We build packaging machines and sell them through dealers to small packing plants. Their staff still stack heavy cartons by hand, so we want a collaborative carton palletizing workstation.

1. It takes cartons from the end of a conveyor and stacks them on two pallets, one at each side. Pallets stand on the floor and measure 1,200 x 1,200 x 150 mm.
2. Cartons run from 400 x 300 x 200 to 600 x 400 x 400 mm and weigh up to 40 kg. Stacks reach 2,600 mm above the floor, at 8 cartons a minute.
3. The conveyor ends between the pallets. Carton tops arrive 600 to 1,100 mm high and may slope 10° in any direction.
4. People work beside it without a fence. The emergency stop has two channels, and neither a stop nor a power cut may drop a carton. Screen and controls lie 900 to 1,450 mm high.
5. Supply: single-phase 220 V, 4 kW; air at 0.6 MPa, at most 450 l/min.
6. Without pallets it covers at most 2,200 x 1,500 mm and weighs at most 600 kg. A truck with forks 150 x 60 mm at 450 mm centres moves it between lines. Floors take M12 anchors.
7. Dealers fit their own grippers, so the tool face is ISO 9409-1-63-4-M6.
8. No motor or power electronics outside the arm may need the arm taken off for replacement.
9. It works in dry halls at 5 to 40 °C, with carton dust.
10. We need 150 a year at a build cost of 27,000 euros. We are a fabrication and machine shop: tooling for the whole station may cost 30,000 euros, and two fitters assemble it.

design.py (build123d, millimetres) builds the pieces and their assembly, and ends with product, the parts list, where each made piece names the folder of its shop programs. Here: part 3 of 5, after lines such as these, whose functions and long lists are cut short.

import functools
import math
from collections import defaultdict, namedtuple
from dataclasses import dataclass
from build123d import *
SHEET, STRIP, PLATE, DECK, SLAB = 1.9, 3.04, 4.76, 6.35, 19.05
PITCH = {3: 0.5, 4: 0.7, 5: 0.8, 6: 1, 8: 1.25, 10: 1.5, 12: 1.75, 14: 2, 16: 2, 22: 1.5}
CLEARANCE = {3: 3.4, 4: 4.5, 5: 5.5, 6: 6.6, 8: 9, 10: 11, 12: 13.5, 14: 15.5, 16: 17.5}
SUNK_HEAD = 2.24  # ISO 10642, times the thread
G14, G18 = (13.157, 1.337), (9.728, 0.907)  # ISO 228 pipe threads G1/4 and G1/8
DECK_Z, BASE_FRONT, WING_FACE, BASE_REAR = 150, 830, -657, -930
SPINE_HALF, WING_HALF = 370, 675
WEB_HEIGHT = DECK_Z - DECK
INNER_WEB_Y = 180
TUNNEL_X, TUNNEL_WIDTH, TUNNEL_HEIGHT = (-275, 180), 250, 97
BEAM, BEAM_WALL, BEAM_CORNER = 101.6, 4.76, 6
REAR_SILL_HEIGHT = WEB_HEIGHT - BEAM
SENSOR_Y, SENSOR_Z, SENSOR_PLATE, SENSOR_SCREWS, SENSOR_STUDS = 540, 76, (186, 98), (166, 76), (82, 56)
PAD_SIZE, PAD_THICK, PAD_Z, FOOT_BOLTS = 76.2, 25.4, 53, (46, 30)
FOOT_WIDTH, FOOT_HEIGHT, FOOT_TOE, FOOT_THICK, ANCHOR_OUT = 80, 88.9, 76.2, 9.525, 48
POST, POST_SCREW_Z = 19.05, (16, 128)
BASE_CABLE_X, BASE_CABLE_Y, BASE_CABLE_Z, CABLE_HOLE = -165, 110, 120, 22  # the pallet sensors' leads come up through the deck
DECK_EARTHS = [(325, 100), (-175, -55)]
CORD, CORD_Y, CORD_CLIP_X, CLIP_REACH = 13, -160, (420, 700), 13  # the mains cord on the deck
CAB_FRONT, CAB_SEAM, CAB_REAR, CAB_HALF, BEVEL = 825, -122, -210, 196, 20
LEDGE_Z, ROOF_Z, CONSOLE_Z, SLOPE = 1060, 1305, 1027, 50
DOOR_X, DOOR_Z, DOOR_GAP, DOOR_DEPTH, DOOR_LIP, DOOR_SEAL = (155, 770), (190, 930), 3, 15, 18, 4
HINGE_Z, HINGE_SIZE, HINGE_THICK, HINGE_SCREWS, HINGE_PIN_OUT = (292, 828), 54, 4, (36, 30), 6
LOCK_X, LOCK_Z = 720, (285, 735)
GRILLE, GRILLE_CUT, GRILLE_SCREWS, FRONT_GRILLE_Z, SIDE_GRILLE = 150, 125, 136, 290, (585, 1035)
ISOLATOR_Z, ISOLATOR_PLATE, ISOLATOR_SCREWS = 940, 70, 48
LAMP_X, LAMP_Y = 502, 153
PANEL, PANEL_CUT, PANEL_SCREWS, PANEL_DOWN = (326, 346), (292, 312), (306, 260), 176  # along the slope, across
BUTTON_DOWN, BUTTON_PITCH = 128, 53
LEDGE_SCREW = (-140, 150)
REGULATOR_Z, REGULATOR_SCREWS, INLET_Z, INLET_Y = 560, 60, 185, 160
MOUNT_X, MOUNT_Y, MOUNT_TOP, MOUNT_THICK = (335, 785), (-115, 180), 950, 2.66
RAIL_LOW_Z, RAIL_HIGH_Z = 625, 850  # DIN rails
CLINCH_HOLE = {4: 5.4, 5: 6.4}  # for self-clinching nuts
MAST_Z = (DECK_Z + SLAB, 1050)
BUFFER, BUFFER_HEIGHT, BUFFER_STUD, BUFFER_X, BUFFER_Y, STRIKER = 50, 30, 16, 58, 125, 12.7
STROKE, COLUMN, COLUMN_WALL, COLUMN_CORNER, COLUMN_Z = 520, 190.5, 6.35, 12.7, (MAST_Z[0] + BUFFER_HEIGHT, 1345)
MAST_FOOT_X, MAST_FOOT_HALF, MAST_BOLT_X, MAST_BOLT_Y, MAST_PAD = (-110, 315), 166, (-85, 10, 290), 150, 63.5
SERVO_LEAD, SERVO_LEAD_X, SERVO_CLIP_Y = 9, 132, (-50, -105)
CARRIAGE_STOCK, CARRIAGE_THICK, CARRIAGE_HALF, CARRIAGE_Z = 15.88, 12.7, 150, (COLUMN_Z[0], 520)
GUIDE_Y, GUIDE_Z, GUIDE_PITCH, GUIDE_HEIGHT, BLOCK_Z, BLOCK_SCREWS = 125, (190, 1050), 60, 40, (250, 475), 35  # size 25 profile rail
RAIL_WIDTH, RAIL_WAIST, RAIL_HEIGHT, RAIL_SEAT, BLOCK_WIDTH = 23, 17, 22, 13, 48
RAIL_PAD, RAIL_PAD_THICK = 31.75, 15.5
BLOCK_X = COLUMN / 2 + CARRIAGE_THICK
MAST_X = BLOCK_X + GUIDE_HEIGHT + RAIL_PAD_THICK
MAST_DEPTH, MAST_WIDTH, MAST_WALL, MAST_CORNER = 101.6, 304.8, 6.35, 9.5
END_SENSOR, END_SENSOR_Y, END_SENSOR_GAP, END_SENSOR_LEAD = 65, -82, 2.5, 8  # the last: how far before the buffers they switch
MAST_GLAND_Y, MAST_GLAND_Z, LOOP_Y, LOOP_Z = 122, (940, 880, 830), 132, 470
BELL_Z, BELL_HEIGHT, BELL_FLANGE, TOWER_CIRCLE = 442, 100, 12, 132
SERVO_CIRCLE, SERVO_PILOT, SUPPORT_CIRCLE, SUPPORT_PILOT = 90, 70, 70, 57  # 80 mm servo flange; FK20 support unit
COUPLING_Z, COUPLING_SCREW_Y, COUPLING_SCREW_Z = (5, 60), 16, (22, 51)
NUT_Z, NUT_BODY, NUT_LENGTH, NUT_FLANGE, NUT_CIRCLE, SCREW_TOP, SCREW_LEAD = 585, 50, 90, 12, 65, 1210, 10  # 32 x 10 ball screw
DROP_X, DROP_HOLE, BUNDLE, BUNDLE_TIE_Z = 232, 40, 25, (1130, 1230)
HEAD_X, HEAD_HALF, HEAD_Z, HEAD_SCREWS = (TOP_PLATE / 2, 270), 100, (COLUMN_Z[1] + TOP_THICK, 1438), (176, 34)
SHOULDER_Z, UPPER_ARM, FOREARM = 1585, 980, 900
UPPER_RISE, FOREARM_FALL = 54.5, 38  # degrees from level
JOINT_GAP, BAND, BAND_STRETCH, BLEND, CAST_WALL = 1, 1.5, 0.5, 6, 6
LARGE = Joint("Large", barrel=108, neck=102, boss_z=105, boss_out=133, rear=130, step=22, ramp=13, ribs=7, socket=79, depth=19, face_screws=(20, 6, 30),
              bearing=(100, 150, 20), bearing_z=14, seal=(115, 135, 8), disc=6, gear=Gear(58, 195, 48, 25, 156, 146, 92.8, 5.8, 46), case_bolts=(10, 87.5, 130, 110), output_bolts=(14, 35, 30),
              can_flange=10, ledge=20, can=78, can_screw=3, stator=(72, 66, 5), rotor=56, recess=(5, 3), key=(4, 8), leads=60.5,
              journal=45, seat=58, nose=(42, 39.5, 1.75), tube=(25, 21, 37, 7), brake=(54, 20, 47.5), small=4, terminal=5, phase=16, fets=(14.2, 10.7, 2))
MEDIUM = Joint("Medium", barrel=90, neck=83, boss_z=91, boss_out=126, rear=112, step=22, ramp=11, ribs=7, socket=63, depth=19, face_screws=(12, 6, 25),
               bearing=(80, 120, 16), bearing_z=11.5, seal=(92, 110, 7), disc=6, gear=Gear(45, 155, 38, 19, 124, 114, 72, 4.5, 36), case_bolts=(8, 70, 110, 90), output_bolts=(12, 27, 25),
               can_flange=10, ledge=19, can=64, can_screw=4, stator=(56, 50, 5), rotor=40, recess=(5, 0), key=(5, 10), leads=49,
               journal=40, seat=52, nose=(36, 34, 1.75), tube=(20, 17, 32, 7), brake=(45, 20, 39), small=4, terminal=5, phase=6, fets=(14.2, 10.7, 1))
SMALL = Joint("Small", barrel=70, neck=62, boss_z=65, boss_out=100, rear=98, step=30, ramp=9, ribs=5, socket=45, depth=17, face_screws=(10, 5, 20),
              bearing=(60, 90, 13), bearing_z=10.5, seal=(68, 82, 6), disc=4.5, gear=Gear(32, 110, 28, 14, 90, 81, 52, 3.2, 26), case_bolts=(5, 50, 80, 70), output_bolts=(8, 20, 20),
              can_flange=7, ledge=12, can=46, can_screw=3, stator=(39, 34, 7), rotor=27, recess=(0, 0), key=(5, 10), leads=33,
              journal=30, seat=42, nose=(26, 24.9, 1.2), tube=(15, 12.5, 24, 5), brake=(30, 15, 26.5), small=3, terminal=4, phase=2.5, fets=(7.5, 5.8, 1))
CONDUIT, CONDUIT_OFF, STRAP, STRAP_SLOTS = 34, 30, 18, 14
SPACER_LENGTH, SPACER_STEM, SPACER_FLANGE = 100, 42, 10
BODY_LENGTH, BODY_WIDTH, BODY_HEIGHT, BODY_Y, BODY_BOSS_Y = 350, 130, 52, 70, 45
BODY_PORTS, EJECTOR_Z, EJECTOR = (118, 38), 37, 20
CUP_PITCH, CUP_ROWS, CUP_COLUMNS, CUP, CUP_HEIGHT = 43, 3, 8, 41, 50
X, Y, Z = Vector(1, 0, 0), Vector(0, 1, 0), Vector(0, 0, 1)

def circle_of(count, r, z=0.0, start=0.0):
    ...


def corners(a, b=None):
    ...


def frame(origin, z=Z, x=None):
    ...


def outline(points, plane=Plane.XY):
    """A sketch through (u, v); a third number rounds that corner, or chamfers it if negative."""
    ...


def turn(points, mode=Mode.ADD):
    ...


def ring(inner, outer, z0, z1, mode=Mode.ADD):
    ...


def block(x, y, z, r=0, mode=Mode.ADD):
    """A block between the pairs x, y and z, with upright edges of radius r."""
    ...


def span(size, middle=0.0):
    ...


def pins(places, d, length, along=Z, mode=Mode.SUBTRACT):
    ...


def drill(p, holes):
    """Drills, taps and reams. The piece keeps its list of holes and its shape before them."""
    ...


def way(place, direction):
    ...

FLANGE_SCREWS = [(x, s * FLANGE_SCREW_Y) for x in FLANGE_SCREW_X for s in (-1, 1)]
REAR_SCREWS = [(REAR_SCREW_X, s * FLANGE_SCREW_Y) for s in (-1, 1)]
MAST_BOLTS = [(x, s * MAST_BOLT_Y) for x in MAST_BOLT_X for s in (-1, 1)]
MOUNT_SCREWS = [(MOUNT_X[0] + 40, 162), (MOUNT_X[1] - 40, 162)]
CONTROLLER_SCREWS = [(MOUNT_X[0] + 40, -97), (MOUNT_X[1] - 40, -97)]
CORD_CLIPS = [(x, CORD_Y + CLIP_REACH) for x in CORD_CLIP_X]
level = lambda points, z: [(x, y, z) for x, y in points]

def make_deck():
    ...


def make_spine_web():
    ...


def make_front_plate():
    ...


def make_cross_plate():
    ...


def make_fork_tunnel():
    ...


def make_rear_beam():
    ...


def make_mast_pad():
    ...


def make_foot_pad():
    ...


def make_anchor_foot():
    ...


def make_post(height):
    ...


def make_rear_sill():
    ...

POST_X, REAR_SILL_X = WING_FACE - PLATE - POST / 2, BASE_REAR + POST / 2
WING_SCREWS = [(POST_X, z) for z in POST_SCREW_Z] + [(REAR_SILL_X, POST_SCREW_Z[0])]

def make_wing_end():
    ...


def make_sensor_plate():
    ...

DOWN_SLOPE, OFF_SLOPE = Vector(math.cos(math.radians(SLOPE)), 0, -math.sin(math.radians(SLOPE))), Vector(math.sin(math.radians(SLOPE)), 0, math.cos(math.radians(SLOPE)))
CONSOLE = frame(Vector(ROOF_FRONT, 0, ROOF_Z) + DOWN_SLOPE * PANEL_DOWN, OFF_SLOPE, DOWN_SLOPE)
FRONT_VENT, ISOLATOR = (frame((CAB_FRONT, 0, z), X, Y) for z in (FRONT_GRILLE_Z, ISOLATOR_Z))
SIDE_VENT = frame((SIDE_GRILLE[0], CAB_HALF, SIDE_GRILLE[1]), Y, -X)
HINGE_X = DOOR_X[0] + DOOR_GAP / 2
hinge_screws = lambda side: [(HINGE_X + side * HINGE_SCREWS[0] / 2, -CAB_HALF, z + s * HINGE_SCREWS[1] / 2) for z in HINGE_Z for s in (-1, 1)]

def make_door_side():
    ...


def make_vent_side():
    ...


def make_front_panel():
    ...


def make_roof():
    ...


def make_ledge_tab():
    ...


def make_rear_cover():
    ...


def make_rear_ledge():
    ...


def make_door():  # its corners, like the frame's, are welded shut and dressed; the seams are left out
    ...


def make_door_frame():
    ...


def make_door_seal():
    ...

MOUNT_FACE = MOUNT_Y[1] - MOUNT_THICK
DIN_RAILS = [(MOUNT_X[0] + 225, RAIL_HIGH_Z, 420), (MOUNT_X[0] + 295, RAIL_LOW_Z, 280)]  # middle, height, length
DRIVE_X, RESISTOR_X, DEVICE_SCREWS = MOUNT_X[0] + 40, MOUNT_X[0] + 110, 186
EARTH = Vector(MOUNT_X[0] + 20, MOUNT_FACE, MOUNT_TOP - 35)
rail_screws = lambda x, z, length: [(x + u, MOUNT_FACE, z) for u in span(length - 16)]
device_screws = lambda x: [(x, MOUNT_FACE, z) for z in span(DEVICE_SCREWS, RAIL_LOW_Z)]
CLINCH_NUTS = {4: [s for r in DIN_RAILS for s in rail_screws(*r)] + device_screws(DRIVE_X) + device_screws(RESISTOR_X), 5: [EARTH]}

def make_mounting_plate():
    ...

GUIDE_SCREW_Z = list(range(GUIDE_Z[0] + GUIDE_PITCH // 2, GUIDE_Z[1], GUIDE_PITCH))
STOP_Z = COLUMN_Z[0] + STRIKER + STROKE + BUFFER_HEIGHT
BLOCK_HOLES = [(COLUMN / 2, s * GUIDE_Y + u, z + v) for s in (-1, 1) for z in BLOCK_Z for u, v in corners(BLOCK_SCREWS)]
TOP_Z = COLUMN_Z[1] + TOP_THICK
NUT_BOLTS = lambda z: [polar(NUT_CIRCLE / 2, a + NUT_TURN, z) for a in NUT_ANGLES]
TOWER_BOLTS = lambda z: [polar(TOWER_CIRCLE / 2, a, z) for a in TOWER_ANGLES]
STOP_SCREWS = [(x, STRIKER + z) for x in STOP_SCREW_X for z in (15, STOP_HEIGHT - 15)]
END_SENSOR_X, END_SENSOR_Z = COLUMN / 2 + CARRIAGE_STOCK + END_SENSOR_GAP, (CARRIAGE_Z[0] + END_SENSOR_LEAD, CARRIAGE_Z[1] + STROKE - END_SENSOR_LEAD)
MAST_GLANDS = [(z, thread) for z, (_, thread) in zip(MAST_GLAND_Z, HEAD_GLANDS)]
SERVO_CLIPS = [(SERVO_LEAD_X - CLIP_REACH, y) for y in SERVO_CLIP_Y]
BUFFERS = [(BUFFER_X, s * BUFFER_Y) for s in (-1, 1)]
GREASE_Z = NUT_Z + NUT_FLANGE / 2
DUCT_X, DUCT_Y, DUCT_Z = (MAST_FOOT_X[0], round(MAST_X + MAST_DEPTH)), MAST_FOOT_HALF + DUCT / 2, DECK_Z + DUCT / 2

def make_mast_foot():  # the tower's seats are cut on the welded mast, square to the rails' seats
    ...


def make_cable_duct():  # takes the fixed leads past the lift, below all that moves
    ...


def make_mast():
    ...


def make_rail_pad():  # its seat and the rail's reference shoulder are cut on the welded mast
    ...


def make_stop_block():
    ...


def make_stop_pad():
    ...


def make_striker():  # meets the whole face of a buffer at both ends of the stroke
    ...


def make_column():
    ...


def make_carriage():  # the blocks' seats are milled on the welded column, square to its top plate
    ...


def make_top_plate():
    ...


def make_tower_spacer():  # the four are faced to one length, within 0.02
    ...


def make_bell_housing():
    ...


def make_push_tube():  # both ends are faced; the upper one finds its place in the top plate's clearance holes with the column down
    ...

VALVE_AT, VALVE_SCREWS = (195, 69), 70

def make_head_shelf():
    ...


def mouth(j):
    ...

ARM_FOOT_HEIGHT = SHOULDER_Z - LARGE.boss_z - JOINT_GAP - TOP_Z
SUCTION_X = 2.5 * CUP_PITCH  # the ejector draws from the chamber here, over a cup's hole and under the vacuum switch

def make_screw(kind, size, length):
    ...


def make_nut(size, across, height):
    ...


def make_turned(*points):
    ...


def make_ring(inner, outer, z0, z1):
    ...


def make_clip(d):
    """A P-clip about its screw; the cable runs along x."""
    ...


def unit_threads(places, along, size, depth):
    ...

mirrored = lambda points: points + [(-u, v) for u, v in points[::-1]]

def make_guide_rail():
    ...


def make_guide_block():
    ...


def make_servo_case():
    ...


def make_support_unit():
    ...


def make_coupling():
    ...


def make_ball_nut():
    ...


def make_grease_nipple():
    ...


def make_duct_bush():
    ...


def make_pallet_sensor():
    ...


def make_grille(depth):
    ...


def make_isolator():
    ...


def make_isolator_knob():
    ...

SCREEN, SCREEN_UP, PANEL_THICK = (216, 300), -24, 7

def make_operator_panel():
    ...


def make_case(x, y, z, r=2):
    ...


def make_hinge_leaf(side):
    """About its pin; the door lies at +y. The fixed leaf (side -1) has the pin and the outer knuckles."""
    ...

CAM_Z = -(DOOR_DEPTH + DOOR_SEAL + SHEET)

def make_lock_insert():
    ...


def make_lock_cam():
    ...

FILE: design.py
def make_regulator():
    with BuildPart() as p:
        block(span(REGULATOR_SCREWS + 16), (20, 45), (0, 8), 3)
        block(span(54), span(50), (0, 62), 4)
        pins([(0, 25, 35)], 40, 60, Y, Mode.ADD)
        pins([(0, -25, 35)], 46, 95, -Y, Mode.ADD)
        pins([(0, 0, 62)], 42, 18, mode=Mode.ADD)
        pins([(27, 0, 35)], 13, 32, X, Mode.ADD)  # plug for the works' air
        pins([(-27, 0, 35)], 20, 22, -X, Mode.ADD)  # push-in fitting
        drill(p, unit_threads([(x, 35, 0) for x in span(REGULATOR_SCREWS)], Z, 4, 6))
    return p.part


CONTROLLER = (445, 237, 330)
CONTROLLER_Y = -85


def make_controller():
    x = span(CONTROLLER[0], sum(MOUNT_X) / 2)
    with BuildPart() as p:
        block(x, (CONTROLLER_Y, CONTROLLER_Y + CONTROLLER[1]), (0, CONTROLLER[2]), 6)
        block(x, (CONTROLLER_Y - 24, CONTROLLER_Y + 10), (0, 3), 3)
        for k in range(14):
            block(span(8, x[0] + 40 + 14 * k), (CONTROLLER_Y, CONTROLLER_Y + 3), (60, 270), mode=Mode.SUBTRACT)
        pins(level(CONTROLLER_SCREWS, 0), 7, 3)
    return p.part


def make_wall_device(width, depth):
    with BuildPart() as p:
        block(span(width), span(DEVICE_SCREWS + 14), (0, 3), 3)
        block(span(width), span(DEVICE_SCREWS - 20), (0, depth), 2)
        pins([(0, y, 0) for y in span(DEVICE_SCREWS)], CLEARANCE[4], 3)
    return p.part


def make_din_rail(length):  # EN 60715, 35 x 7.5
    half = [(13.5, 0), (13.5, 6.5), (17.5, 6.5), (17.5, 7.5), (12.5, 7.5), (12.5, 1)]
    with BuildPart() as p:
        extrude(outline(mirrored(half), Plane.YZ), length / 2, both=True)
        pins([(x, 0, 0) for x in span(length - 16)], CLEARANCE[4], 1)
    return p.part


def make_din_device(width, height, depth):
    with BuildPart() as p:
        extrude(outline(mirrored([(height / 2, 2), (height / 2, depth - 18), (23, depth - 18), (23, depth)]), Plane.YZ), width / 2, both=True)
        extrude(outline(mirrored([(17.9, 2), (16.9, 5), (16.9, 6.45), (17.5, 6.45), (17.5, 22), (16, 22), (16, 7.5)]), Plane.YZ), width / 2, both=True, mode=Mode.SUBTRACT)  # the two catches
        for s in (-1, 1):
            block(span(width), (s * 19, s * 20.5), (0, 22), mode=Mode.SUBTRACT)
    return p.part


def make_ring_lug():
    with BuildPart() as p:
        ring(2.65, 5, 0, 1)
        block((4, 16), span(5), (0, 1))
        block((9, 16), span(5), (0, 5))
    return p.part


def make_valve_island():
    with BuildPart() as p:
        block(span(84), span(46), (0, 14), 2)
        for y in (-11, 11):
            block(span(76), span(18, y), (14, 42), 2)
        drill(p, unit_threads([(x, 0, 0) for x in span(VALVE_SCREWS)], Z, 4, 7))
    return p.part


def make_ready_lamp():
    with BuildPart() as p:
        block(span(30), span(30), (0, 7), 2)
        block(span(22), span(22), (6.5, 7), 1, Mode.SUBTRACT)
        pins([(0, 0, 0)], 22, 18, -Z, Mode.ADD)
    return p.part


def make_conduit_elbow():
    with BuildPart() as p:
        turn([(12, -10), (16, -10), (16, 0), (23, 0), (23, 8), (21, 8), (21, 34), (12, 34)])
        add(Solid.make_sphere(22).moved(Pos(0, 0, 34)))
        pins([(0, 0, 34)], 44, 52, X, Mode.ADD)
        pins([(-8, 0, 34)], CONDUIT + 0.5, 62, X)
        pins([(0, 0, -10)], 24, 44)
    return p.part


# ================================================================ bought: conduit and gripper
def make_strap(tube):
    r = tube.d / 2
    with BuildPart() as p:
        ring(r, r + 0.8, -STRAP / 2, STRAP / 2)
        add([Rot(0, 0, 82 + math.degrees(7 * k / r)) * Pos(r, 0, 0) * Box(4, 2.5, STRAP / 2, mode=Mode.PRIVATE) for k in range(STRAP_SLOTS)], mode=Mode.SUBTRACT)
        add(Rot(0, 0, 65) * Pos(r + 5, 0, 0) * Box(9.5, 26, 14, mode=Mode.PRIVATE))  # the worm's housing
    return p.part


def make_conduit_holder(tube):
    r = tube.d / 2
    with BuildPart() as p:
        block((r - 5, r + 12), span(50), span(STRAP + 6), 3)
        block((r + 10, r + CONDUIT_OFF), span(26), span(STRAP))
        pins([(r + CONDUIT_OFF, 0, -STRAP / 2)], CONDUIT + 16, STRAP, mode=Mode.ADD)
        block(span(12, r + CONDUIT_OFF + 30), span(20), span(STRAP), 3)
        pins([(r + CONDUIT_OFF, 0, -STRAP)], CONDUIT + 1, 2 * STRAP)
        pins([(0, 0, -STRAP)], tube.d + 1.6, 2 * STRAP)
    return p.part


TIE_OFF = SPACER_STEM / 2 + CONDUIT / 2 + 3


def make_conduit_tie():
    with BuildPart() as p:
        pins([(0, 0, 0)], SPACER_STEM + 6, 11, mode=Mode.ADD)
        pins([(TIE_OFF, 0, 0)], CONDUIT + 7, 11, mode=Mode.ADD)
        pins([(0, 0, 0)], SPACER_STEM, 11)
        pins([(TIE_OFF, 0, 0)], CONDUIT + 1, 11)
    return p.part


def make_cup():  # the check valve in its stem is left out
    r, stem = CUP / 2, G14[0] / 2
    folds = lambda t: [(11 - t, -14), (r - t, -22), (r - t, -24), (12.5 - t, -30), (r - t, -36), (r - t, -38), (12.5 - t, -43), (r - t / 2, -CUP_HEIGHT)]
    return make_turned((3, 5.5), (stem, 5.5), (stem, 0), (9.5, 0), (9.5, -8), (11, -8), *folds(0), *folds(2)[::-1], (3, -14))


def make_ejector():  # its O-rings on both sides of the waist are left out
    r, port = EJECTOR / 2 - 0.18, BODY_LENGTH / 2 + SUCTION_X
    with BuildPart() as p:
        turn([(2, 0), (r, 0), (r, port - 12), (7, port - 12), (7, port + 12), (r, port + 12), (r, BODY_LENGTH), (5.5, BODY_LENGTH), (4, port - 12)])
        pins([(-r, 0, port)], 6, 2 * r, X)
    return p.part

def make_vacuum_switch():
    with BuildPart() as p:
        turn([(0, -5), (2.5, -5), (2.5, 0), (7, 0), (7, 20, -1), (0, 20)])
    return p.part


# ================================================================ the parts list and what goes where
PIECES, SHAPES, PLACES, BODIES, JOINS = {}, {}, defaultdict(list), defaultdict(list, frame=[]), []
JOINTS, COUPLES, DRIVES, STOPS, CABLES, ORDER = [], [], [], [], [], []
STEEL, ALLOY, CASTING = "mild steel S235", "aluminium 6061-T6", "aluminium A356"  # the foundry heat-treats the castings to T6, which no step lists
GREY, WHITE, BLACK = "#c9cbcd paint", "#e2e3e4 paint", "black plastic"
HERE = Location()


def made(name, shape, material, finish, **words):
    SHAPES[name], PIECES[name] = shape, dict(folder=name.lower().replace(" ", "_"), material=material, finish=finish, **words)
    return name


def tapped_in(shape):
    return [{"male": False, "d": h.tap, "pitch": h.pitch, "from": list(h.at), "to": list(h.at + h.along * h.thread)} for h in getattr(shape, "holes", []) if h.tap]


def bought(name, shape, sold_as, finish=None, grams=None, male=(), female=(), **words):
    """male, female: threads along z, as (diameter, pitch, from, to)."""
    threads = [{"male": is_male, "d": t[0], "pitch": t[1], "from": [0, 0, t[2]], "to": [0, 0, t[3]]} for is_male, t in ((True, male), (False, female)) if t]
    SHAPES[name], PIECES[name] = shape, {k: v for k, v in dict(bought=sold_as, finish=finish, grams=grams, threads=threads + tapped_in(shape), **words).items() if v}
    return name


def standard(name, sold_as, maker, *sizes):
    return name if name in PIECES else bought(name, maker(*sizes), sold_as)


def place(name, where=HERE, body="frame"):
    PLACES[name].append(where)
    BODIES[body].append(copy := f"{name}-{len(PLACES[name])}")
    return copy


def copies(name):
    return [where * SHAPES[name] for where in PLACES[name]]


def join(how, one, *others):
    JOINS.extend([one, other, how] for other in others)


def put(steps, what, source=None, travel=0, **words):
    steps.append({"put": [what] if isinstance(what, str) else what, **({"from": [round(v, 6) for v in source], "travel": round(travel)} if source else {}), **words})
    return what


def group(name):
    """A sub-assembly that is built aside; its steps."""
    ORDER.append({"group": name, "steps": (steps := [])})
    return steps


def screws(steps, kind, size, length, points, along, where=HERE, body="frame", travel=0):
    """In lift, arm and gripper: class 12.9 (countersunk and button 10.9), set with threadlocker, on degreased faces."""
    iso = {"Cap": "ISO4762", "Countersunk": "ISO10642", "Button": "ISO7380", "Set": "ISO4026"}[kind]
    name = standard(f"{kind} screw M{size}x{length}", f"{iso} M{size}x{length}", make_screw, kind, size, length)
    return put(steps, [place(name, where * frame(at, -Vector(along)), body) for at in points], way(where, -Vector(along)), travel or length + 3)


def radial_screws(steps, holes, size, length, where, body):
    for h in holes:
        screws(steps, "Countersunk", size, length, [h.at + h.along * (h.sink - SUNK_HEAD * size) / 2], h.along, where, body, length + 12)


def panel_nut(steps, size, where, body="frame"):
    """Behind a sheet whose face is z = 0."""
    name = f"Panel nut M{size}"
    if name not in PIECES:
        bought(name, make_nut(size, size + 6, 5), f"lock nut M{size}x1.5", "zinc steel", 12, female=(size, 1.5, 0, 5))
    put(steps, place(name, where * Pos(0, 0, -SHEET - 5), body), way(where, -Z), 22)


def grommet(steps, hole, wall, where):
    """In a wall whose face is z = 0."""
    name, r, back = f"Grommet {hole}x{wall:.0f}", hole / 2, -wall - 2.6
    if name not in PIECES:
        bought(name, make_turned((r - 4, back, 1), (r + 0.8, back), (r + 0.8, -wall), (r, -wall), (r, 0), (r + 4, 0), (r + 3, 5, 1), (r - 4, 5, 1)), f"cable grommet {hole} x {hole - 8}", "light grey rubber", 7, material="rubber")
    put(steps, place(name, where), way(where, Z), 15)


def gland(steps, size, where, body="frame", nut=True):
    name, r, bore = f"Cable gland M{size}", size / 2, {16: 5.2, 20: 6.7, 25: 8.9}[size]
    if name not in PIECES:
        bought(name, make_turned((bore, -9), (r, -9), (r, 0), (r + 3.5, 0), (r + 3.5, 5), (r + 2, 5), (r + 2, size + 4, 3), (bore, size + 4)), f"cable gland M{size}x1.5 with strain relief", BLACK, size, male=(size, 1.5, 0, -9))
    put(steps, place(name, where, body), way(where, Z), 15)
    if nut:
        panel_nut(steps, size, where, body)


def clips(steps, d, places):
    name = bought(f"Cable clip {d}", make_clip(d), f"P-clip {d}, steel with a rubber liner", "zinc steel", 6)
    for where in places:
        put(steps, place(name, where), Z, 20)
        screws(steps, "Button", 5, 8, [(0, 0, 1)], -Z, where)


EARTHS = dict(  # on bare metal; z stands out of it and the lug points along x
    plate=frame(EARTH, -Y, X), deck=frame((*DECK_EARTHS[0], DECK_Z), Z, Y), deck_rear=frame((*DECK_EARTHS[1], DECK_Z), Z, Y), rear=frame((CAB_REAR + SHEET, 40, 260), X, -Z),
    cabinet=frame((300, CAB_HALF - SHEET, 1000), -Y, -Z), jamb=frame((132, SHEET - CAB_HALF, 620), Y, -Z), door=frame((205, SHEET - CAB_HALF, 620), Y, -Z),
    head=frame((205, -62, HEAD_Z[0] + SHEET), Z, X))
STUD_FLANGE = 0.8


def earth(steps, name, welded_to=None, body="frame"):
    """A toothed washer and a ring lug, under a screw or on a welded stud."""
    where = EARTHS[name]
    out = way(where, Z)
    if welded_to:
        join("weld", welded_to, put(steps, place("Earth stud", where, body), out, 5))
        where = where * Pos(0, 0, STUD_FLANGE)
    put(steps, place("Earth lock washer", where, body), out, 13)
    put(steps, place("Earth lug", where * Pos(0, 0, 0.6), body), out, 13)
    if welded_to:
        put(steps, place(standard("Nut M5", "ISO4032 M5", make_nut, 5, 8, 4.7), where * Pos(0, 0, 1.6), body), out, 13)
    else:
        screws(steps, "Cap", 5, 8, [(0, 0, 1.6)], -Z, where)


def hinge(name, on, moves, at, axis, **words):
    JOINTS.append(dict(name=name, type="hinge", on=on, moves=moves, at=list(at), axis=list(axis), **words))


def cable(d, finish, *runs):
    """runs: (body, points); a point is three numbers, or (point, direction)."""
    stops = [(body, *(map(Vector, p) if len(tuple(p)) == 2 else (Vector(p), None))) for body, points in runs for p in points]
    through = []
    for k, (body, at, heading) in enumerate(stops):
        near = [(b[1] - a[1]).normalized() for a, b in zip(stops[max(k - 1, 0):k + 1], stops[max(k - 1, 0) + 1:k + 2])]
        through.append([body, [round(v, 1) for v in at], [round(v, 3) for v in (heading or sum(near, Vector())).normalized()]])
    CABLES.append(dict(d=d, finish=finish, through=through))


def inside(where, points):
    return [((where * Pos(Vector(at))).position, way(where, Vector(heading))) for at, heading in points]


# ---------------------------------------------------------------- base
def build_base():
    steps = group("base")
    deck = put(steps, place(made("Deck", make_deck(), STEEL, GREY)))
    made("Spine web", make_spine_web(), STEEL, GREY)
    made("Mast pad", make_mast_pad(), STEEL, GREY)
    made("Fork tunnel", make_fork_tunnel(), STEEL, GREY)
    made("Corner post", make_post(WEB_HEIGHT), STEEL, GREY)
    made("Sill post", make_post(REAR_SILL_HEIGHT), STEEL, GREY)
    made("Foot pad", make_foot_pad(), STEEL, GREY)
    pads = put(steps, [place("Mast pad", Pos(0, s * MAST_BOLT_Y, WEB_HEIGHT)) for s in (-1, 1)], -Z, 30)
    webs = put(steps, [place("Spine web", Pos(0, s * y, 0)) for y in (SPINE_HALF - PLATE / 2, INNER_WEB_Y + 15) for s in (-1, 1)], -Z, 150)
    front = put(steps, place(made("Front plate", make_front_plate(), STEEL, GREY)), X, 30)
    cross = put(steps, place(made("Cross plate", make_cross_plate(), STEEL, GREY)), -Z, 150)
    tunnels = put(steps, [place("Fork tunnel", Pos(x, 0, 0)) for x in TUNNEL_X], -Z, 110)
    beam = put(steps, place(made("Rear beam", make_rear_beam(), STEEL, GREY), frame((BASE_REAR + BEAM / 2, 0, REAR_SILL_HEIGHT + BEAM / 2), Y, X)), -Z, 150)
    posts, sill_posts = (put(steps, [place(name, frame((x, s * (WING_HALF - STRIP - POST / 2), 0), Z, s * X)) for s in (-1, 1)], -Z, 150) for name, x in (("Corner post", POST_X), ("Sill post", REAR_SILL_X)))
    sill = put(steps, place(made("Rear sill", make_rear_sill(), STEEL, GREY), Pos(REAR_SILL_X, 0, 0)), -Z, 50)
    join("weld", beam, sill, *sill_posts)
    join("weld", deck, *pads, *webs, front, cross, beam)
    join("weld", cross, *posts, *webs)
    for part in (front, *tunnels):
        join("weld", part, *webs)
    feet = [(out, Vector(x, s * (half - FOOT_WIDTH / 2), 0), on) for out, x, half, on in ((X, BASE_FRONT, SPINE_HALF, front), (-X, BASE_REAR, WING_HALF, beam)) for s in (-1, 1)]
    for out, at, on in feet:
        join("weld", on, put(steps, place("Foot pad", frame(at + Z * PAD_Z, out, Y)), out, 30))
    made("Sensor plate", make_sensor_plate(), STEEL, GREY)
    bought("Pallet sensor", make_pallet_sensor(), "photoelectric sensor M30 24 V with flange holder", BLACK, 160)
    windows = [frame((WING_FACE, s * SENSOR_Y, SENSOR_Z), X, Y) for s in (-1, 1)]
    for k, where in enumerate(windows):
        steps = group(f"pallet sensor {k + 1}")
        put(steps, place("Sensor plate", where))
        put(steps, place("Pallet sensor", where), -X, 10)
        screws(steps, "Button", 4, 8, level(corners(*SENSOR_STUDS), STRIP), -Z, where)
    put(ORDER, "@base")
    for s in (-1, 1):
        grommet(ORDER, CABLE_HOLE, DECK, Pos(BASE_CABLE_X, s * BASE_CABLE_Y, DECK_Z))
        grommet(ORDER, CABLE_HOLE, PLATE, frame((WING_FACE, s * BASE_CABLE_Y, BASE_CABLE_Z), X))
    made("Anchor foot", make_anchor_foot(), STEEL, GREY)
    standard("Washer M10", "ISO7089 M10", make_ring, 5.25, 10, 0, 2)
    for out, at, on in feet:
        where = frame(at + out * PAD_THICK, Z, out)
        bolts = [Vector(FOOT_THICK, y, PAD_Z + z) for y, z in corners(*FOOT_BOLTS)]
        put(ORDER, place("Anchor foot", where), out, 30)
        put(ORDER, [place("Washer M10", where * frame(b, X)) for b in bolts], out, 10)
        screws(ORDER, "Cap", 10, 30, [b + X * 2 for b in bolts], -X, where)
    made("Wing end", make_wing_end(), STEEL, GREY)
    for k, (s, where) in enumerate(zip((-1, 1), windows)):
        put(ORDER, f"@pallet sensor {k + 1}", X, 80)
        screws(ORDER, "Button", 5, 10, level(corners(*SENSOR_SCREWS), STRIP), -Z, where)
        put(ORDER, place("Wing end", Pos(0, s * (WING_HALF - STRIP / 2), 0)), s * Y, 20)
        screws(ORDER, "Button", 5, 10, [(x, s * WING_HALF, z) for x, z in WING_SCREWS], -s * Y)


# ---------------------------------------------------------------- lift
def build_lift():
    on_mast = lambda s, x, z=0: frame((x, s * GUIDE_Y, z), -X, Z)
    steps = group("mast")
    foot = put(steps, place(made("Mast foot", make_mast_foot(), STEEL, GREY)))
    mast = put(steps, place(made("Mast", shape := make_mast(), STEEL, GREY, threads=tapped_in(shape)), Pos(MAST_X + MAST_DEPTH / 2, 0, 0)), Z, 30)
    made("Rail pad", make_rail_pad(), STEEL, GREY)
    join("weld", mast, foot, *put(steps, [place("Rail pad", on_mast(s, MAST_X)) for s in (-1, 1)], -X, 30))
    made("Cable duct", make_cable_duct(), STEEL, GREY)
    ducts = put(steps, [place("Cable duct", frame((0, s * DUCT_Y, DUCT_Z), X, Y)) for s in (-1, 1)], Z, 30)
    join("weld", foot, *ducts)
    bought("Duct bush", make_duct_bush(), "edge bush for square tube 25.4", "black rubber", 2, material="rubber")
    for duct, s in zip(ducts, (-1, 1)):
        join("press", duct, *(put(steps, place("Duct bush", frame((x, s * DUCT_Y, DUCT_Z), out, Y)), out, 12) for x, out in zip(DUCT_X, (-X, X))))
    clips(steps, SERVO_LEAD, [frame(at, Z, Y) for at in level(SERVO_CLIPS, MAST_Z[0])])
    guide = f"profile rail guide size 25, {GUIDE_Z[1] - GUIDE_Z[0]} long, with two blocks"
    bought("Guide rail", make_guide_rail(), guide, "steel", 2760)
    bought("Guide block", make_guide_block(), guide, "steel", 510)
    for s in (-1, 1):
        where = on_mast(s, MAST_X - RAIL_PAD_THICK)
        put(steps, place("Guide rail", where), -X, 30)
        screws(steps, "Cap", 6, 20, [(z, 0, RAIL_SEAT) for z in GUIDE_SCREW_Z], -Z, where)
        for z in BLOCK_Z:
            put(steps, place("Guide block", where * Pos(z, 0, 0), "column"), Z, GUIDE_Z[1] + 50 - z)
    bought("Buffer", make_turned((0, -BUFFER_STUD), (5, -BUFFER_STUD), (5, 0), (BUFFER / 2, 0), (BUFFER / 2, BUFFER_HEIGHT, -1), (0, BUFFER_HEIGHT)),
           f"rubber buffer {BUFFER} x {BUFFER_HEIGHT} M10, 70 Shore A, 6 kN", "black rubber", 120, male=(10, PITCH[10], 0, -BUFFER_STUD))
    low = put(steps, [place("Buffer", Pos(at)) for at in level(BUFFERS, MAST_Z[0])], Z, 20)
    bought("End sensor", make_turned((0, 0), (6, 0, -0.5), (6, END_SENSOR), (0, END_SENSOR)), "inductive proximity sensor M12x1 24 V, range 4", "nickel", 35, male=(12, 1, 0, END_SENSOR))
    bought("Sensor nut", make_nut(12, 17, 4), "lock nut M12x1", "nickel", 4, female=(12, 1, 0, 4))
    put(steps, [place("End sensor", frame((END_SENSOR_X, END_SENSOR_Y, z), X)) for z in END_SENSOR_Z], -X, 20)
    put(steps, [place("Sensor nut", frame((MAST_X, END_SENSOR_Y, z), -X)) for z in END_SENSOR_Z], -X, END_SENSOR)
    for z in END_SENSOR_Z:
        grommet(steps, CABLE_HOLE, MAST_WALL, frame((MAST_X + MAST_DEPTH, END_SENSOR_Y, z), X))
    for z, thread in MAST_GLANDS:  # they grip the fixed ends of the loops
        gland(steps, thread, frame((MAST_X + MAST_DEPTH, MAST_GLAND_Y, z), X), nut=False)

    steps, shoulder = group("ball screw"), BELL_Z + BELL_HEIGHT + 18
    unit, ball_screw, servo = "fixed bearing unit FK20 with lock nut", "ball screw 32 x 10 with flanged nut", "servo gear motor 220 V 750 W 3:1 with brake and absolute encoder"
    bought("Ball screw", make_turned((0, shoulder - 84), (8.5, shoulder - 84, -0.5), (8.5, shoulder - 57), (10, shoulder - 57, -0.5), (10, shoulder), (16, shoulder), (16, SCREW_TOP, -2), (0, SCREW_TOP)),
           ball_screw, "steel", 4010, male=(20, 1, shoulder - 57, shoulder - 42))
    bought("Ball nut", make_ball_nut(), ball_screw, "steel", 1100)
    screw, nut = put(steps, [place("Ball screw", HERE, "lift screw"), place("Ball nut", Pos(0, 0, NUT_Z), "column")])
    put(steps, place(made("Push tube", make_push_tube(), ALLOY, "aluminium"), HERE, "column"), Z, SCREW_TOP - NUT_Z)
    screws(steps, "Cap", 8, 25, NUT_BOLTS(NUT_Z), Z, body="column")

    steps, bell = group("lift drive"), Pos(0, 0, BELL_Z) * Rot(0, 0, 180)  # the key holes face the column's slot and the rear cover
    top = bell * Pos(0, 0, BELL_HEIGHT)
    put(steps, place(made("Bell housing", make_bell_housing(), ALLOY, "aluminium"), bell))
    bought("Support unit", make_support_unit(), unit, "blackened steel", 900)
    bought("Support sleeve", make_turned((10, -38), (18, -38), (18, -21.95), (22, -21.95), (22, 4.95), (18, 4.95), (18, 18), (10, 18)), unit, "steel", 300, female=(20, 1, -38, -26))
    put(steps, [place("Support unit", top), place("Support sleeve", top, "lift screw")], Z, 45)
    screws(steps, "Cap", 6, 25, circle_of(4, SUPPORT_CIRCLE / 2, 15, 45), -Z, top)
    put(steps, "@ball screw", Z, 100)
    bought("Coupling", make_coupling(), "clamping disc coupling 50 x 55, bores 19 and 17", "aluminium", 260)
    coupling = put(steps, place("Coupling", bell, "lift screw"), -Z, 70)
    bought("Lift servo", make_servo_case(), servo, "black paint", 5600)
    bought("Lift servo shaft", make_turned((0, -39.95), (14, -39.95), (14, -20.05), (9.5, -20.05), (9.5, 30, -0.5), (0, 30)), servo, "steel", 200)
    motor = put(steps, [place("Lift servo", bell), place("Lift servo shaft", bell, "lift screw")], -Z, 40)
    screws(steps, "Cap", 6, 20, circle_of(4, SERVO_CIRCLE / 2, -10, 45), Z, bell)
    screws(steps, "Cap", 5, 16, [(8, COUPLING_SCREW_Y, z) for z in COUPLING_SCREW_Z], -X, bell, "lift screw", travel=50)
    join("clamp", coupling, screw, motor[1])

    steps = group("column")
    column = put(steps, place(made("Column", make_column(), STEEL, GREY), HERE, "column"))
    carriage = put(steps, place(made("Carriage", make_carriage(), STEEL, GREY), HERE, "column"), X, 30)
    top_plate = put(steps, place(made("Top plate", make_top_plate(), STEEL, GREY), Pos(0, 0, COLUMN_Z[1]), "column"), Z, 30)
    made("Striker", make_striker(), STEEL, GREY)
    strikers = [put(steps, place("Striker", Pos(0, s * (COLUMN / 2 + CARRIAGE_HALF) / 2, COLUMN_Z[0]), "column"), s * Y, 30) for s in (-1, 1)]
    join("weld", column, carriage, top_plate, *strikers)
    join("weld", carriage, *strikers)
    join("weld", top_plate, put(steps, place(made("Head shelf", make_head_shelf(), STEEL, GREY), HERE, "column"), X, 30))

    made("Stop block", make_stop_block(), STEEL, "zinc steel")
    made("Stop pad", make_stop_pad(), STEEL, "zinc steel")
    for k, s in enumerate((-1, 1)):
        steps, under = group(f"upper stop {k + 1}"), frame((BUFFER_X, s * BUFFER_Y, STOP_Z), Z, s * X)
        join("weld", put(steps, place("Stop block", Pos(0, s * (MAST_WIDTH + STRIKER) / 2, STOP_Z))), put(steps, place("Stop pad", under), -Z, 20))
        high = put(steps, place("Buffer", frame(under.position, -Z)), -Z, 20)

    put(ORDER, "@mast", Z, 30)
    screws(ORDER, "Cap", 16, 40, level(MAST_BOLTS, MAST_Z[0]), -Z)
    made("Tower spacer", make_tower_spacer(), STEEL, "zinc steel")
    put(ORDER, [place("Tower spacer", Pos(at)) for at in TOWER_BOLTS(0)], Z, 30)
    put(ORDER, "@lift drive", Z, 260)
    screws(ORDER, "Cap", 12, 300, TOWER_BOLTS(BELL_FLANGE), -Z, bell)
    put(ORDER, "@column", Z, COLUMN_Z[1] - CARRIAGE_Z[0] + 10)
    screws(ORDER, "Cap", 6, 20, BLOCK_HOLES, X, body="column")
    screws(ORDER, "Cap", 8, 45, NUT_BOLTS(TOP_Z), -Z, body="column")
    bought("Grease nipple", make_grease_nipple(), "grease nipple M6 on an extension 46", "zinc steel", 15, male=(6, PITCH[6], 0, -6))
    put(ORDER, place("Grease nipple", frame((-40, 0, GREASE_Z), -X), "column"), -X, 70)
    for k, s in enumerate((-1, 1)):
        put(ORDER, f"@upper stop {k + 1}", s * Y, 70)
        screws(ORDER, "Cap", 8, 20, [(x, s * (MAST_WIDTH / 2 + STRIKER), STOP_Z + z) for x, z in STOP_SCREWS], -s * Y)
    JOINTS.append(dict(name="lift", type="slide", on="frame", moves="column", at=[BLOCK_X + 25, GUIDE_Y, BLOCK_Z[0]], axis=[0, 0, 1], range=[0, STROKE]))
    hinge("lift screw", "frame", "lift screw", top.position, Z)
    COUPLES.append(dict(follows="lift screw", drive="lift", ratio=-360 / SCREW_LEAD, between=[screw, nut], unit=True))
    DRIVES.append(dict(joint="lift", by=motor, rated=3800, peak=11000, speed=100, brake=True))  # 2.39 N m x 3 x 2 pi / 10 mm x 0.85
    STOPS.extend([dict(joint="lift", at=0, between=[strikers[1], low[1]]), dict(joint="lift", at=STROKE, between=[strikers[1], high])])


# ---------------------------------------------------------------- cabinet
on_wall = lambda x, z: frame((x, MOUNT_FACE, z), -Y, X)
DIN_DEVICES = {  # rail, middle along x, (width, height, depth), what it is, grams
    "Mains breaker": (0, 735, (36, 82, 74), "circuit breaker 2-pole 220 V C25 A with 30 mA residual current trip", 260),
    "Contactor A": (0, 682, (45, 85, 96), "contactor 3-pole 220 V 25 A, coil 24 V, with mirror contact", 400),
    "Contactor B": (0, 627, (45, 85, 96), "contactor 3-pole 220 V 25 A, coil 24 V, with mirror contact", 400),
    "Safety relay": (0, 577, (45, 100, 114), "two-channel safety relay 24 V, category 3, with monitored reset, four instant contacts and four delayed by 0.5 s", 380),
    "Control supply": (0, 520, (63, 125, 114), "power supply 220 V to 24 V 10 A 240 W with fuse", 1000),
    "Terminal strip": (0, 425, (90, 60, 50), "terminal blocks 32 A with earth terminals", 250),
    "Station controller": (1, 630, (200, 100, 80), "logic controller 24 V 12 W, 32 inputs and 32 outputs, EtherCAT", 700)}


def device(steps, where, parts, screw_points):
    """A unit goes into its cut-out from outside and is screwed from inside."""
    put(steps, [place(name, where * at) for name, at in parts], way(where, Z), 70)
    screws(steps, "Button", 4, 6, level(screw_points, -SHEET), Z, where)


LOCKS = {f"lock {k + 1}": frame((LOCK_X, -CAB_HALF, z), -Y, X) for k, z in enumerate(LOCK_Z)}


def leaf_screws(steps, side, body):
    screws(steps, "Countersunk", 5, 12, [Vector(at) - Y * HINGE_THICK for at in hinge_screws(side)], Y, body=body)
    put(steps, [place(standard("Nut M5", "ISO4032 M5", make_nut, 5, 8, 4.7), frame(Vector(at) + Y * SHEET, Y), body) for at in hinge_screws(side)], Y, 10)


def build_door():
    steps, lock, pivot = group("door"), "quarter-turn lock M22", "surface hinge 54 x 54"
    bought("Earth stud", make_turned((0, 0), (4, 0), (4, STUD_FLANGE), (2.5, STUD_FLANGE), (2.5, 10, -0.4), (0, 10)), "weld stud M5x10 with flange", "copper", 2, male=(5, 0.8, STUD_FLANGE, 10))
    bought("Earth lock washer", make_ring(2.65, 5, 0, 0.6), "toothed lock washer M5", "zinc steel")
    bought("Earth lug", make_ring_lug(), "ring lug M5, 6 mm2", "copper")
    earth(steps, "door", put(steps, place(made("Door", make_door(), STEEL, GREY), HERE, "door")), "door")
    bought("Lock housing", make_turned((6, CAM_Z + 0.05), (11, CAM_Z + 0.05), (11, 0), (14.5, 0), (13.5, 4, 1), (8, 4), (8, 0), (6, 0)), lock, "chrome", 45, male=(22, 1.5, 0, CAM_Z + 0.05))
    bought("Lock insert", make_lock_insert(), lock, "blackened steel", 18)
    for name, where in LOCKS.items():
        put(steps, [place("Lock housing", where, "door"), place("Lock insert", where, name)], -Y, 28)
        panel_nut(steps, 22, where, "door")
    bought("Hinge fixed leaf", make_hinge_leaf(-1), pivot, "stainless steel", 55)
    bought("Hinge door leaf", make_hinge_leaf(1), pivot, "stainless steel", 45)
    for z in HINGE_Z:
        where = Pos(HINGE_X, -CAB_HALF - HINGE_PIN_OUT, z)
        put(steps, [place("Hinge fixed leaf", where), place("Hinge door leaf", where, "door")], -Y, 20)
    leaf_screws(steps, 1, "door")
    hinge("door", "frame", "door", where.position, -Z, range=[0, 180], after=dict.fromkeys(LOCKS, 90), holds_by="hand")

def build_cabinet():
    steps = group("cabinet")
    front = put(steps, place(made("Front panel", make_front_panel(), STEEL, GREY)))
    sides = [put(steps, place(made(name, shape, STEEL, GREY)), s * Y, 40) for name, shape, s in (("Door side", make_door_side(), -1), ("Vent side", make_vent_side(), 1))]
    roof = put(steps, place(made("Roof", make_roof(), STEEL, GREY)), Z, 300)
    join("weld", front, *sides)
    join("weld", roof, front, *sides)
    for name, side in zip(("jamb", "cabinet"), sides):
        earth(steps, name, side)
    grommet(steps, DROP_HOLE, SHEET, Pos(DROP_X, 0, LEDGE_Z))
    made("Ledge tab", make_ledge_tab(), STEEL, GREY)
    join("weld", roof, *put(steps, [place("Ledge tab", Pos(LEDGE_SCREW[0], s * LEDGE_SCREW[1], LEDGE_Z - SHEET)) for s in (-1, 1)], -Z, 20))
    middle, door_frame = Vector(sum(DOOR_X) / 2, -CAB_HALF, sum(DOOR_Z) / 2), put(steps, place(made("Door frame", make_door_frame(), STEEL, GREY)), Y, 30)
    join("weld", sides[0], door_frame)
    join("glue", put(steps, place(made("Door seal", make_door_seal(), "foam", "dark grey foam"), frame(middle + Y * (DOOR_DEPTH + DOOR_SEAL), -Y, X)), -Y, 30), door_frame)
    bought("Inlet grille", make_grille(18), "filter grille 150", "#d8d9db plastic", 150)
    bought("Exhaust fan", make_grille(58), "filter fan 150, 24 V 6 W", "#d8d9db plastic", 420)
    device(steps, FRONT_VENT, [("Inlet grille", HERE)], corners(GRILLE_SCREWS))
    device(steps, SIDE_VENT, [("Exhaust fan", HERE)], corners(GRILLE_SCREWS))
    switch, panel = "rotary isolator switch 2-pole 220 V 32 A", "operator panel 24 V 25 W with 15 inch touchscreen and five M22 holes"
    bought("Isolator", make_isolator(), switch, "#f2b820 plastic", 220)
    bought("Isolator knob", make_isolator_knob(), switch, "#b01820 plastic", 30)
    device(steps, ISOLATOR, [("Isolator", HERE), ("Isolator knob", HERE)], corners(ISOLATOR_SCREWS))
    bought("Operator panel", make_operator_panel(), panel, "#141414 plastic", 3800)
    bought("Touchscreen", make_case(span(SCREEN[0], SCREEN_UP), span(SCREEN[1]), (PANEL_THICK - 2, PANEL_THICK - 0.3), 0), panel, "#dcd0dc plastic", 300)
    stop, stem, thread = "emergency stop button M22 24 V, two opening contacts", [(0, -25), (11, -25), (11, 0)], (22, 1.5, 0, -25)
    bought("Stop collar", make_turned(*stem, (23, 0), (22, 5, -1), (0, 5)), stop, "#f2b820 plastic", 30, male=thread)
    bought("Emergency stop", make_turned((0, 5), (10, 5), (10, 16), (17, 16, 1), (17, 27, 5), (0, 28)), stop, "#c8201e plastic", 15)
    bought("Push button", make_turned(*stem, (12.5, 0), (11.5, 3), (9, 3), (9, 2), (8.5, 2), (8.5, 3.5), (0, 3.5)), "push button M22 24 V", "stainless steel", 30, male=thread)
    bought("Port cap", make_turned(*stem, (14, 0), (13, 6, 2), (0, 6)), "USB port M22 with cap", "#2c2c2e plastic", 15, male=thread)
    row = lambda k: Pos(BUTTON_DOWN, k * BUTTON_PITCH, PANEL_THICK)
    device(steps, CONSOLE, [("Operator panel", HERE), ("Touchscreen", HERE)], corners(*PANEL_SCREWS))
    join("glue", "Operator panel-1", "Touchscreen-1")  # comes bonded into its bezel
    put(steps, [place(name, CONSOLE * row(-2)) for name in ("Stop collar", "Emergency stop")], OFF_SLOPE, 30)
    put(steps, [place("Push button" if k < 2 else "Port cap", CONSOLE * row(k)) for k in range(-1, 3)], OFF_SLOPE, 30)
    lamp = "dome signal lamp 24 V 1 W M22"
    bought("Lamp base", make_turned((0, -18), (11, -18), (11, 0), (23, 0), (23, 18), (0, 18)), lamp, BLACK, 45, male=(22, 1.5, 0, -18))
    bought("Lamp dome", make_turned((0, 18), (22, 18), (22, 40, 20), (0, 40)), lamp, "white plastic", 15)
    for s in (-1, 1):
        where = Pos(LAMP_X, s * LAMP_Y, ROOF_Z)
        put(steps, [place("Lamp base", where), place("Lamp dome", where)], Z, 25)
        panel_nut(steps, 22, where)

    put(steps, "@door", -Y, 40)
    leaf_screws(steps, -1, "frame")
    bought("Lock cam", make_lock_cam(), "cam 45 for a quarter-turn lock", "zinc steel", 22)
    for name, where in LOCKS.items():
        cam = put(steps, place("Lock cam", where, name), Y, 20)
        screws(steps, "Button", 6, 10, [(0, 0, CAM_Z - 3)], Z, where, name)
        hinge(name, "door", name, where.position, Y, range=[0, 90], holds_by=[cam, door_frame])

    rear_steps = group("rear cover")
    cover = put(rear_steps, place(made("Rear cover", make_rear_cover(), STEEL, GREY)))
    join("weld", cover, put(rear_steps, place(made("Rear ledge", make_rear_ledge(), STEEL, GREY)), Z, 20))
    where = frame((CAB_REAR, 0, REGULATOR_Z), -X, -Y)
    device(rear_steps, where, [(bought("Air regulator", make_regulator(), "filter regulator G1/2, 0.5 to 0.8 MPa, with gauge", "#3a3d42 plastic", 520), HERE)], [(x, 35) for x in span(REGULATOR_SCREWS)])
    gland(rear_steps, 20, frame((CAB_REAR, -INLET_Y, INLET_Z), -X))
    gland(rear_steps, 16, frame((CAB_REAR, INLET_Y, REGULATOR_Z), -X))
    earth(rear_steps, "rear", cover)

    steps = group("mounting plate")
    plate = put(steps, place(made("Mounting plate", make_mounting_plate(), "galvanised steel DX51D", "zinc steel")))
    for size, places in CLINCH_NUTS.items():
        shank, r = CLINCH_HOLE[size] / 2 + 0.04, CLINCH_HOLE[size] / 2 + 1.2
        nut = bought(f"Clinch nut M{size}", make_turned((size / 2, -2.2), (shank, -2.2), (shank, 0), (r, 0), (r, 3), (size / 2, 3)), f"self-clinching nut M{size}, knurled", "zinc steel", 1, female=(size, PITCH[size], -2.2, 3))
        join("press", plate, *put(steps, [place(nut, frame(Vector(at) + Y * MOUNT_THICK, Y)) for at in places], Y, 6))  # the sheet flows into their undercut
    put(ORDER, "@mounting plate", Z, 30)
    screws(ORDER, "Button", 6, 10, level(MOUNT_SCREWS, DECK_Z + MOUNT_THICK), -Z)
    bought("Arm controller", make_controller(), "robot controller 220 V with 24 V logic feed, 48 V 3 kW out with 70 A trip, two fused stop lines, two stop inputs, brake chopper, terminated CAN to the joints, EtherCAT to the station", "#4a4d52 paint", 18500)
    put(ORDER, place("Arm controller", Pos(0, 0, DECK_Z + MOUNT_THICK)), -Y, 300)
    screws(ORDER, "Cap", 6, 12, level(CONTROLLER_SCREWS, DECK_Z + MOUNT_THICK + 3), -Z)
    clips(ORDER, CORD, [Pos(at) for at in level(CORD_CLIPS, DECK_Z)])
    for name, x, sizes, sold_as, grams in (("Lift drive", DRIVE_X, (55, 170), "servo drive 220 V 750 W with stop input, brake output and two-channel safe torque off", 1400), ("Braking resistor", RESISTOR_X, (40, 22), "braking resistor 50 ohm 200 W", 350)):
        put(ORDER, place(bought(name, make_wall_device(*sizes), sold_as, "aluminium", grams), on_wall(x, RAIL_LOW_Z)), -Y, 30)
        screws(ORDER, "Button", 4, 8, [Vector(at) - Y * 3 for at in device_screws(x)], Y)
    for name in ("plate", "deck", "deck_rear"):
        earth(ORDER, name)
    rails = []
    for x, z, length in DIN_RAILS:
        rails.append(put(ORDER, place(bought(f"DIN rail {length}", make_din_rail(length), f"DIN rail 35 x 7.5, {length} long", "zinc steel", round(0.33 * length)), on_wall(x, z)), -Y, 30))
        screws(ORDER, "Button", 4, 6, [Vector(at) - Y for at in rail_screws(x, z, length)], Y)
    for name, (rail, x, sizes, sold_as, grams) in DIN_DEVICES.items():
        join("snap", rails[rail], put(ORDER, place(bought(name, make_din_device(*sizes), sold_as, "light grey plastic", grams), on_wall(x, DIN_RAILS[rail][1])), -Y, 30))
    put(ORDER, "@cabinet", X, MOUNT_X[1] - CAB_SEAM + 50)
    screws(ORDER, "Button", 6, 10, level(FLANGE_SCREWS, DECK_Z + SHEET), -Z)
    put(ORDER, "@rear cover", -X, 130)
    screws(ORDER, "Button", 6, 10, level(REAR_SCREWS, DECK_Z + SHEET), -Z)
    screws(ORDER, "Button", 5, 8, [(LEDGE_SCREW[0], s * LEDGE_SCREW[1], LEDGE_Z) for s in (-1, 1)], -Z)


# ---------------------------------------------------------------- arm
UPPER = Vector(-math.cos(math.radians(UPPER_RISE)), 0, math.sin(math.radians(UPPER_RISE)))
FORE = Vector(-math.cos(math.radians(FOREARM_FALL)), 0, -math.sin(math.radians(FOREARM_FALL)))
BASE_AT = Vector(0, 0, SHOULDER_Z)
SHOULDER_AT = BASE_AT - Y * LARGE.offset
ELBOW_AT = SHOULDER_AT + UPPER * UPPER_ARM
ROLL_AT = ELBOW_AT + Y * MEDIUM.offset
WRIST_AT = ROLL_AT + FORE * FOREARM
TOOL_AT = WRIST_AT - Y * SMALL.offset
housed = lambda j, at, rear, boss: frame(at - rear * j.boss_z, rear, boss)
HOUSINGS = dict(base=housed(LARGE, BASE_AT, Z, -Y), shoulder=housed(LARGE, SHOULDER_AT, -Y, UPPER), elbow=housed(MEDIUM, ELBOW_AT, -Y, -UPPER),
                roll=housed(MEDIUM, ROLL_AT, -FORE, -Y), wrist=housed(SMALL, WRIST_AT, Y, -FORE), tool=housed(SMALL, TOOL_AT, Z, Y))
FOOT_FACE = Pos(0, 0, TOP_Z + ARM_FOOT_HEIGHT)
FOREARM_FACE = HOUSINGS["roll"] * Pos(0, 0, -JOINT_GAP)
TOOL_SOCKET = frame(TOOL_AT - Z * (SMALL.boss_z + JOINT_GAP), Z, X)
ELBOW_BEND, WRIST_BEND = UPPER_RISE + FOREARM_FALL, 90 - FOREARM_FALL
JointAxis = namedtuple("JointAxis", "size face housed_on output_on parent direction range speed ratio")
# Face: the socket that the output flange enters. The ranges are the bare arm's. With conduit and gripper on, the controller's limits are set to what
# the conduit's slack follows: base +-170 and tool +-135 as drawn, roll +-45, wrist +-90 from plumb; the joints keep their own ranges here
AXES = dict(
    base=JointAxis(LARGE, FOOT_FACE, "turret", "column", "column", Z, (-360, 360), 180, 80),
    shoulder=JointAxis(LARGE, HOUSINGS["base"] * mouth(LARGE), "upper arm", "turret", "turret", Y, (-20 - UPPER_RISE, 200 - UPPER_RISE), 120, 120),
    elbow=JointAxis(MEDIUM, HOUSINGS["roll"] * mouth(MEDIUM), "upper arm", "roll housing", "upper arm", Y, (ELBOW_BEND - 160, ELBOW_BEND + 160), 120, 160),
    roll=JointAxis(MEDIUM, FOREARM_FACE, "roll housing", "forearm", "roll housing", FORE, (-360, 360), 120, 160),
    wrist=JointAxis(SMALL, HOUSINGS["tool"] * mouth(SMALL), "forearm", "tool housing", "forearm", Y, (WRIST_BEND - 360, WRIST_BEND + 360), 180, 120),
    tool=JointAxis(SMALL, TOOL_SOCKET, "tool housing", "gripper", "tool housing", Z, (-360, 360), 224, 100))
SUPPLY = dict(base=dict(tube=10, boss=10), shoulder=dict(tube=10, boss=10), elbow=dict(boss=10, tube=10), roll=dict(boss=10, tube=6), wrist=dict(boss=6, tube=6), tool=dict(boss=6))  # mm2, in and on
Kit = namedtuple("Kit", "watts rated peak amperes rpm motor_grams gears gear_grams output_bearing bearing_grams brake brake_watts brake_grams bearing tube_bearing tube_bearing_grams")
EFFICIENCY = 0.8
KITS = {  # rated and peak: the motor's N m. Its N m per ampere times its top speed stay under 48 V. motor_grams: stator, rotor. gears: by ratio, the N m that it bears on average and in service
    LARGE: Kit(2000, 17, 24, 92, 2400, (2550, 1300), {80: (1001, 1924), 120: (1547, 2236)}, 4700, "10020", 1450, 20, 20, 1000, 6809, 6805, 22),
    MEDIUM: Kit(1000, 6, 9, 43, 3200, (1450, 620), {160: (819, 1147)}, 2300, "8016", 740, 8, 14, 600, 6808, 6804, 18),
    SMALL: Kit(400, 2.2, 4.4, 18, 3730, (465, 155), {100: (281, 433), 120: (281, 459)}, 890, "6013", 330, 2.5, 8, 220, 6806, 6802, 7)}
PLUG_PIECES = dict(tube="Bus plug", boss="Bus plug", encoder="Encoder plug", brake="Brake plug")
GAP_PAD = 3.5
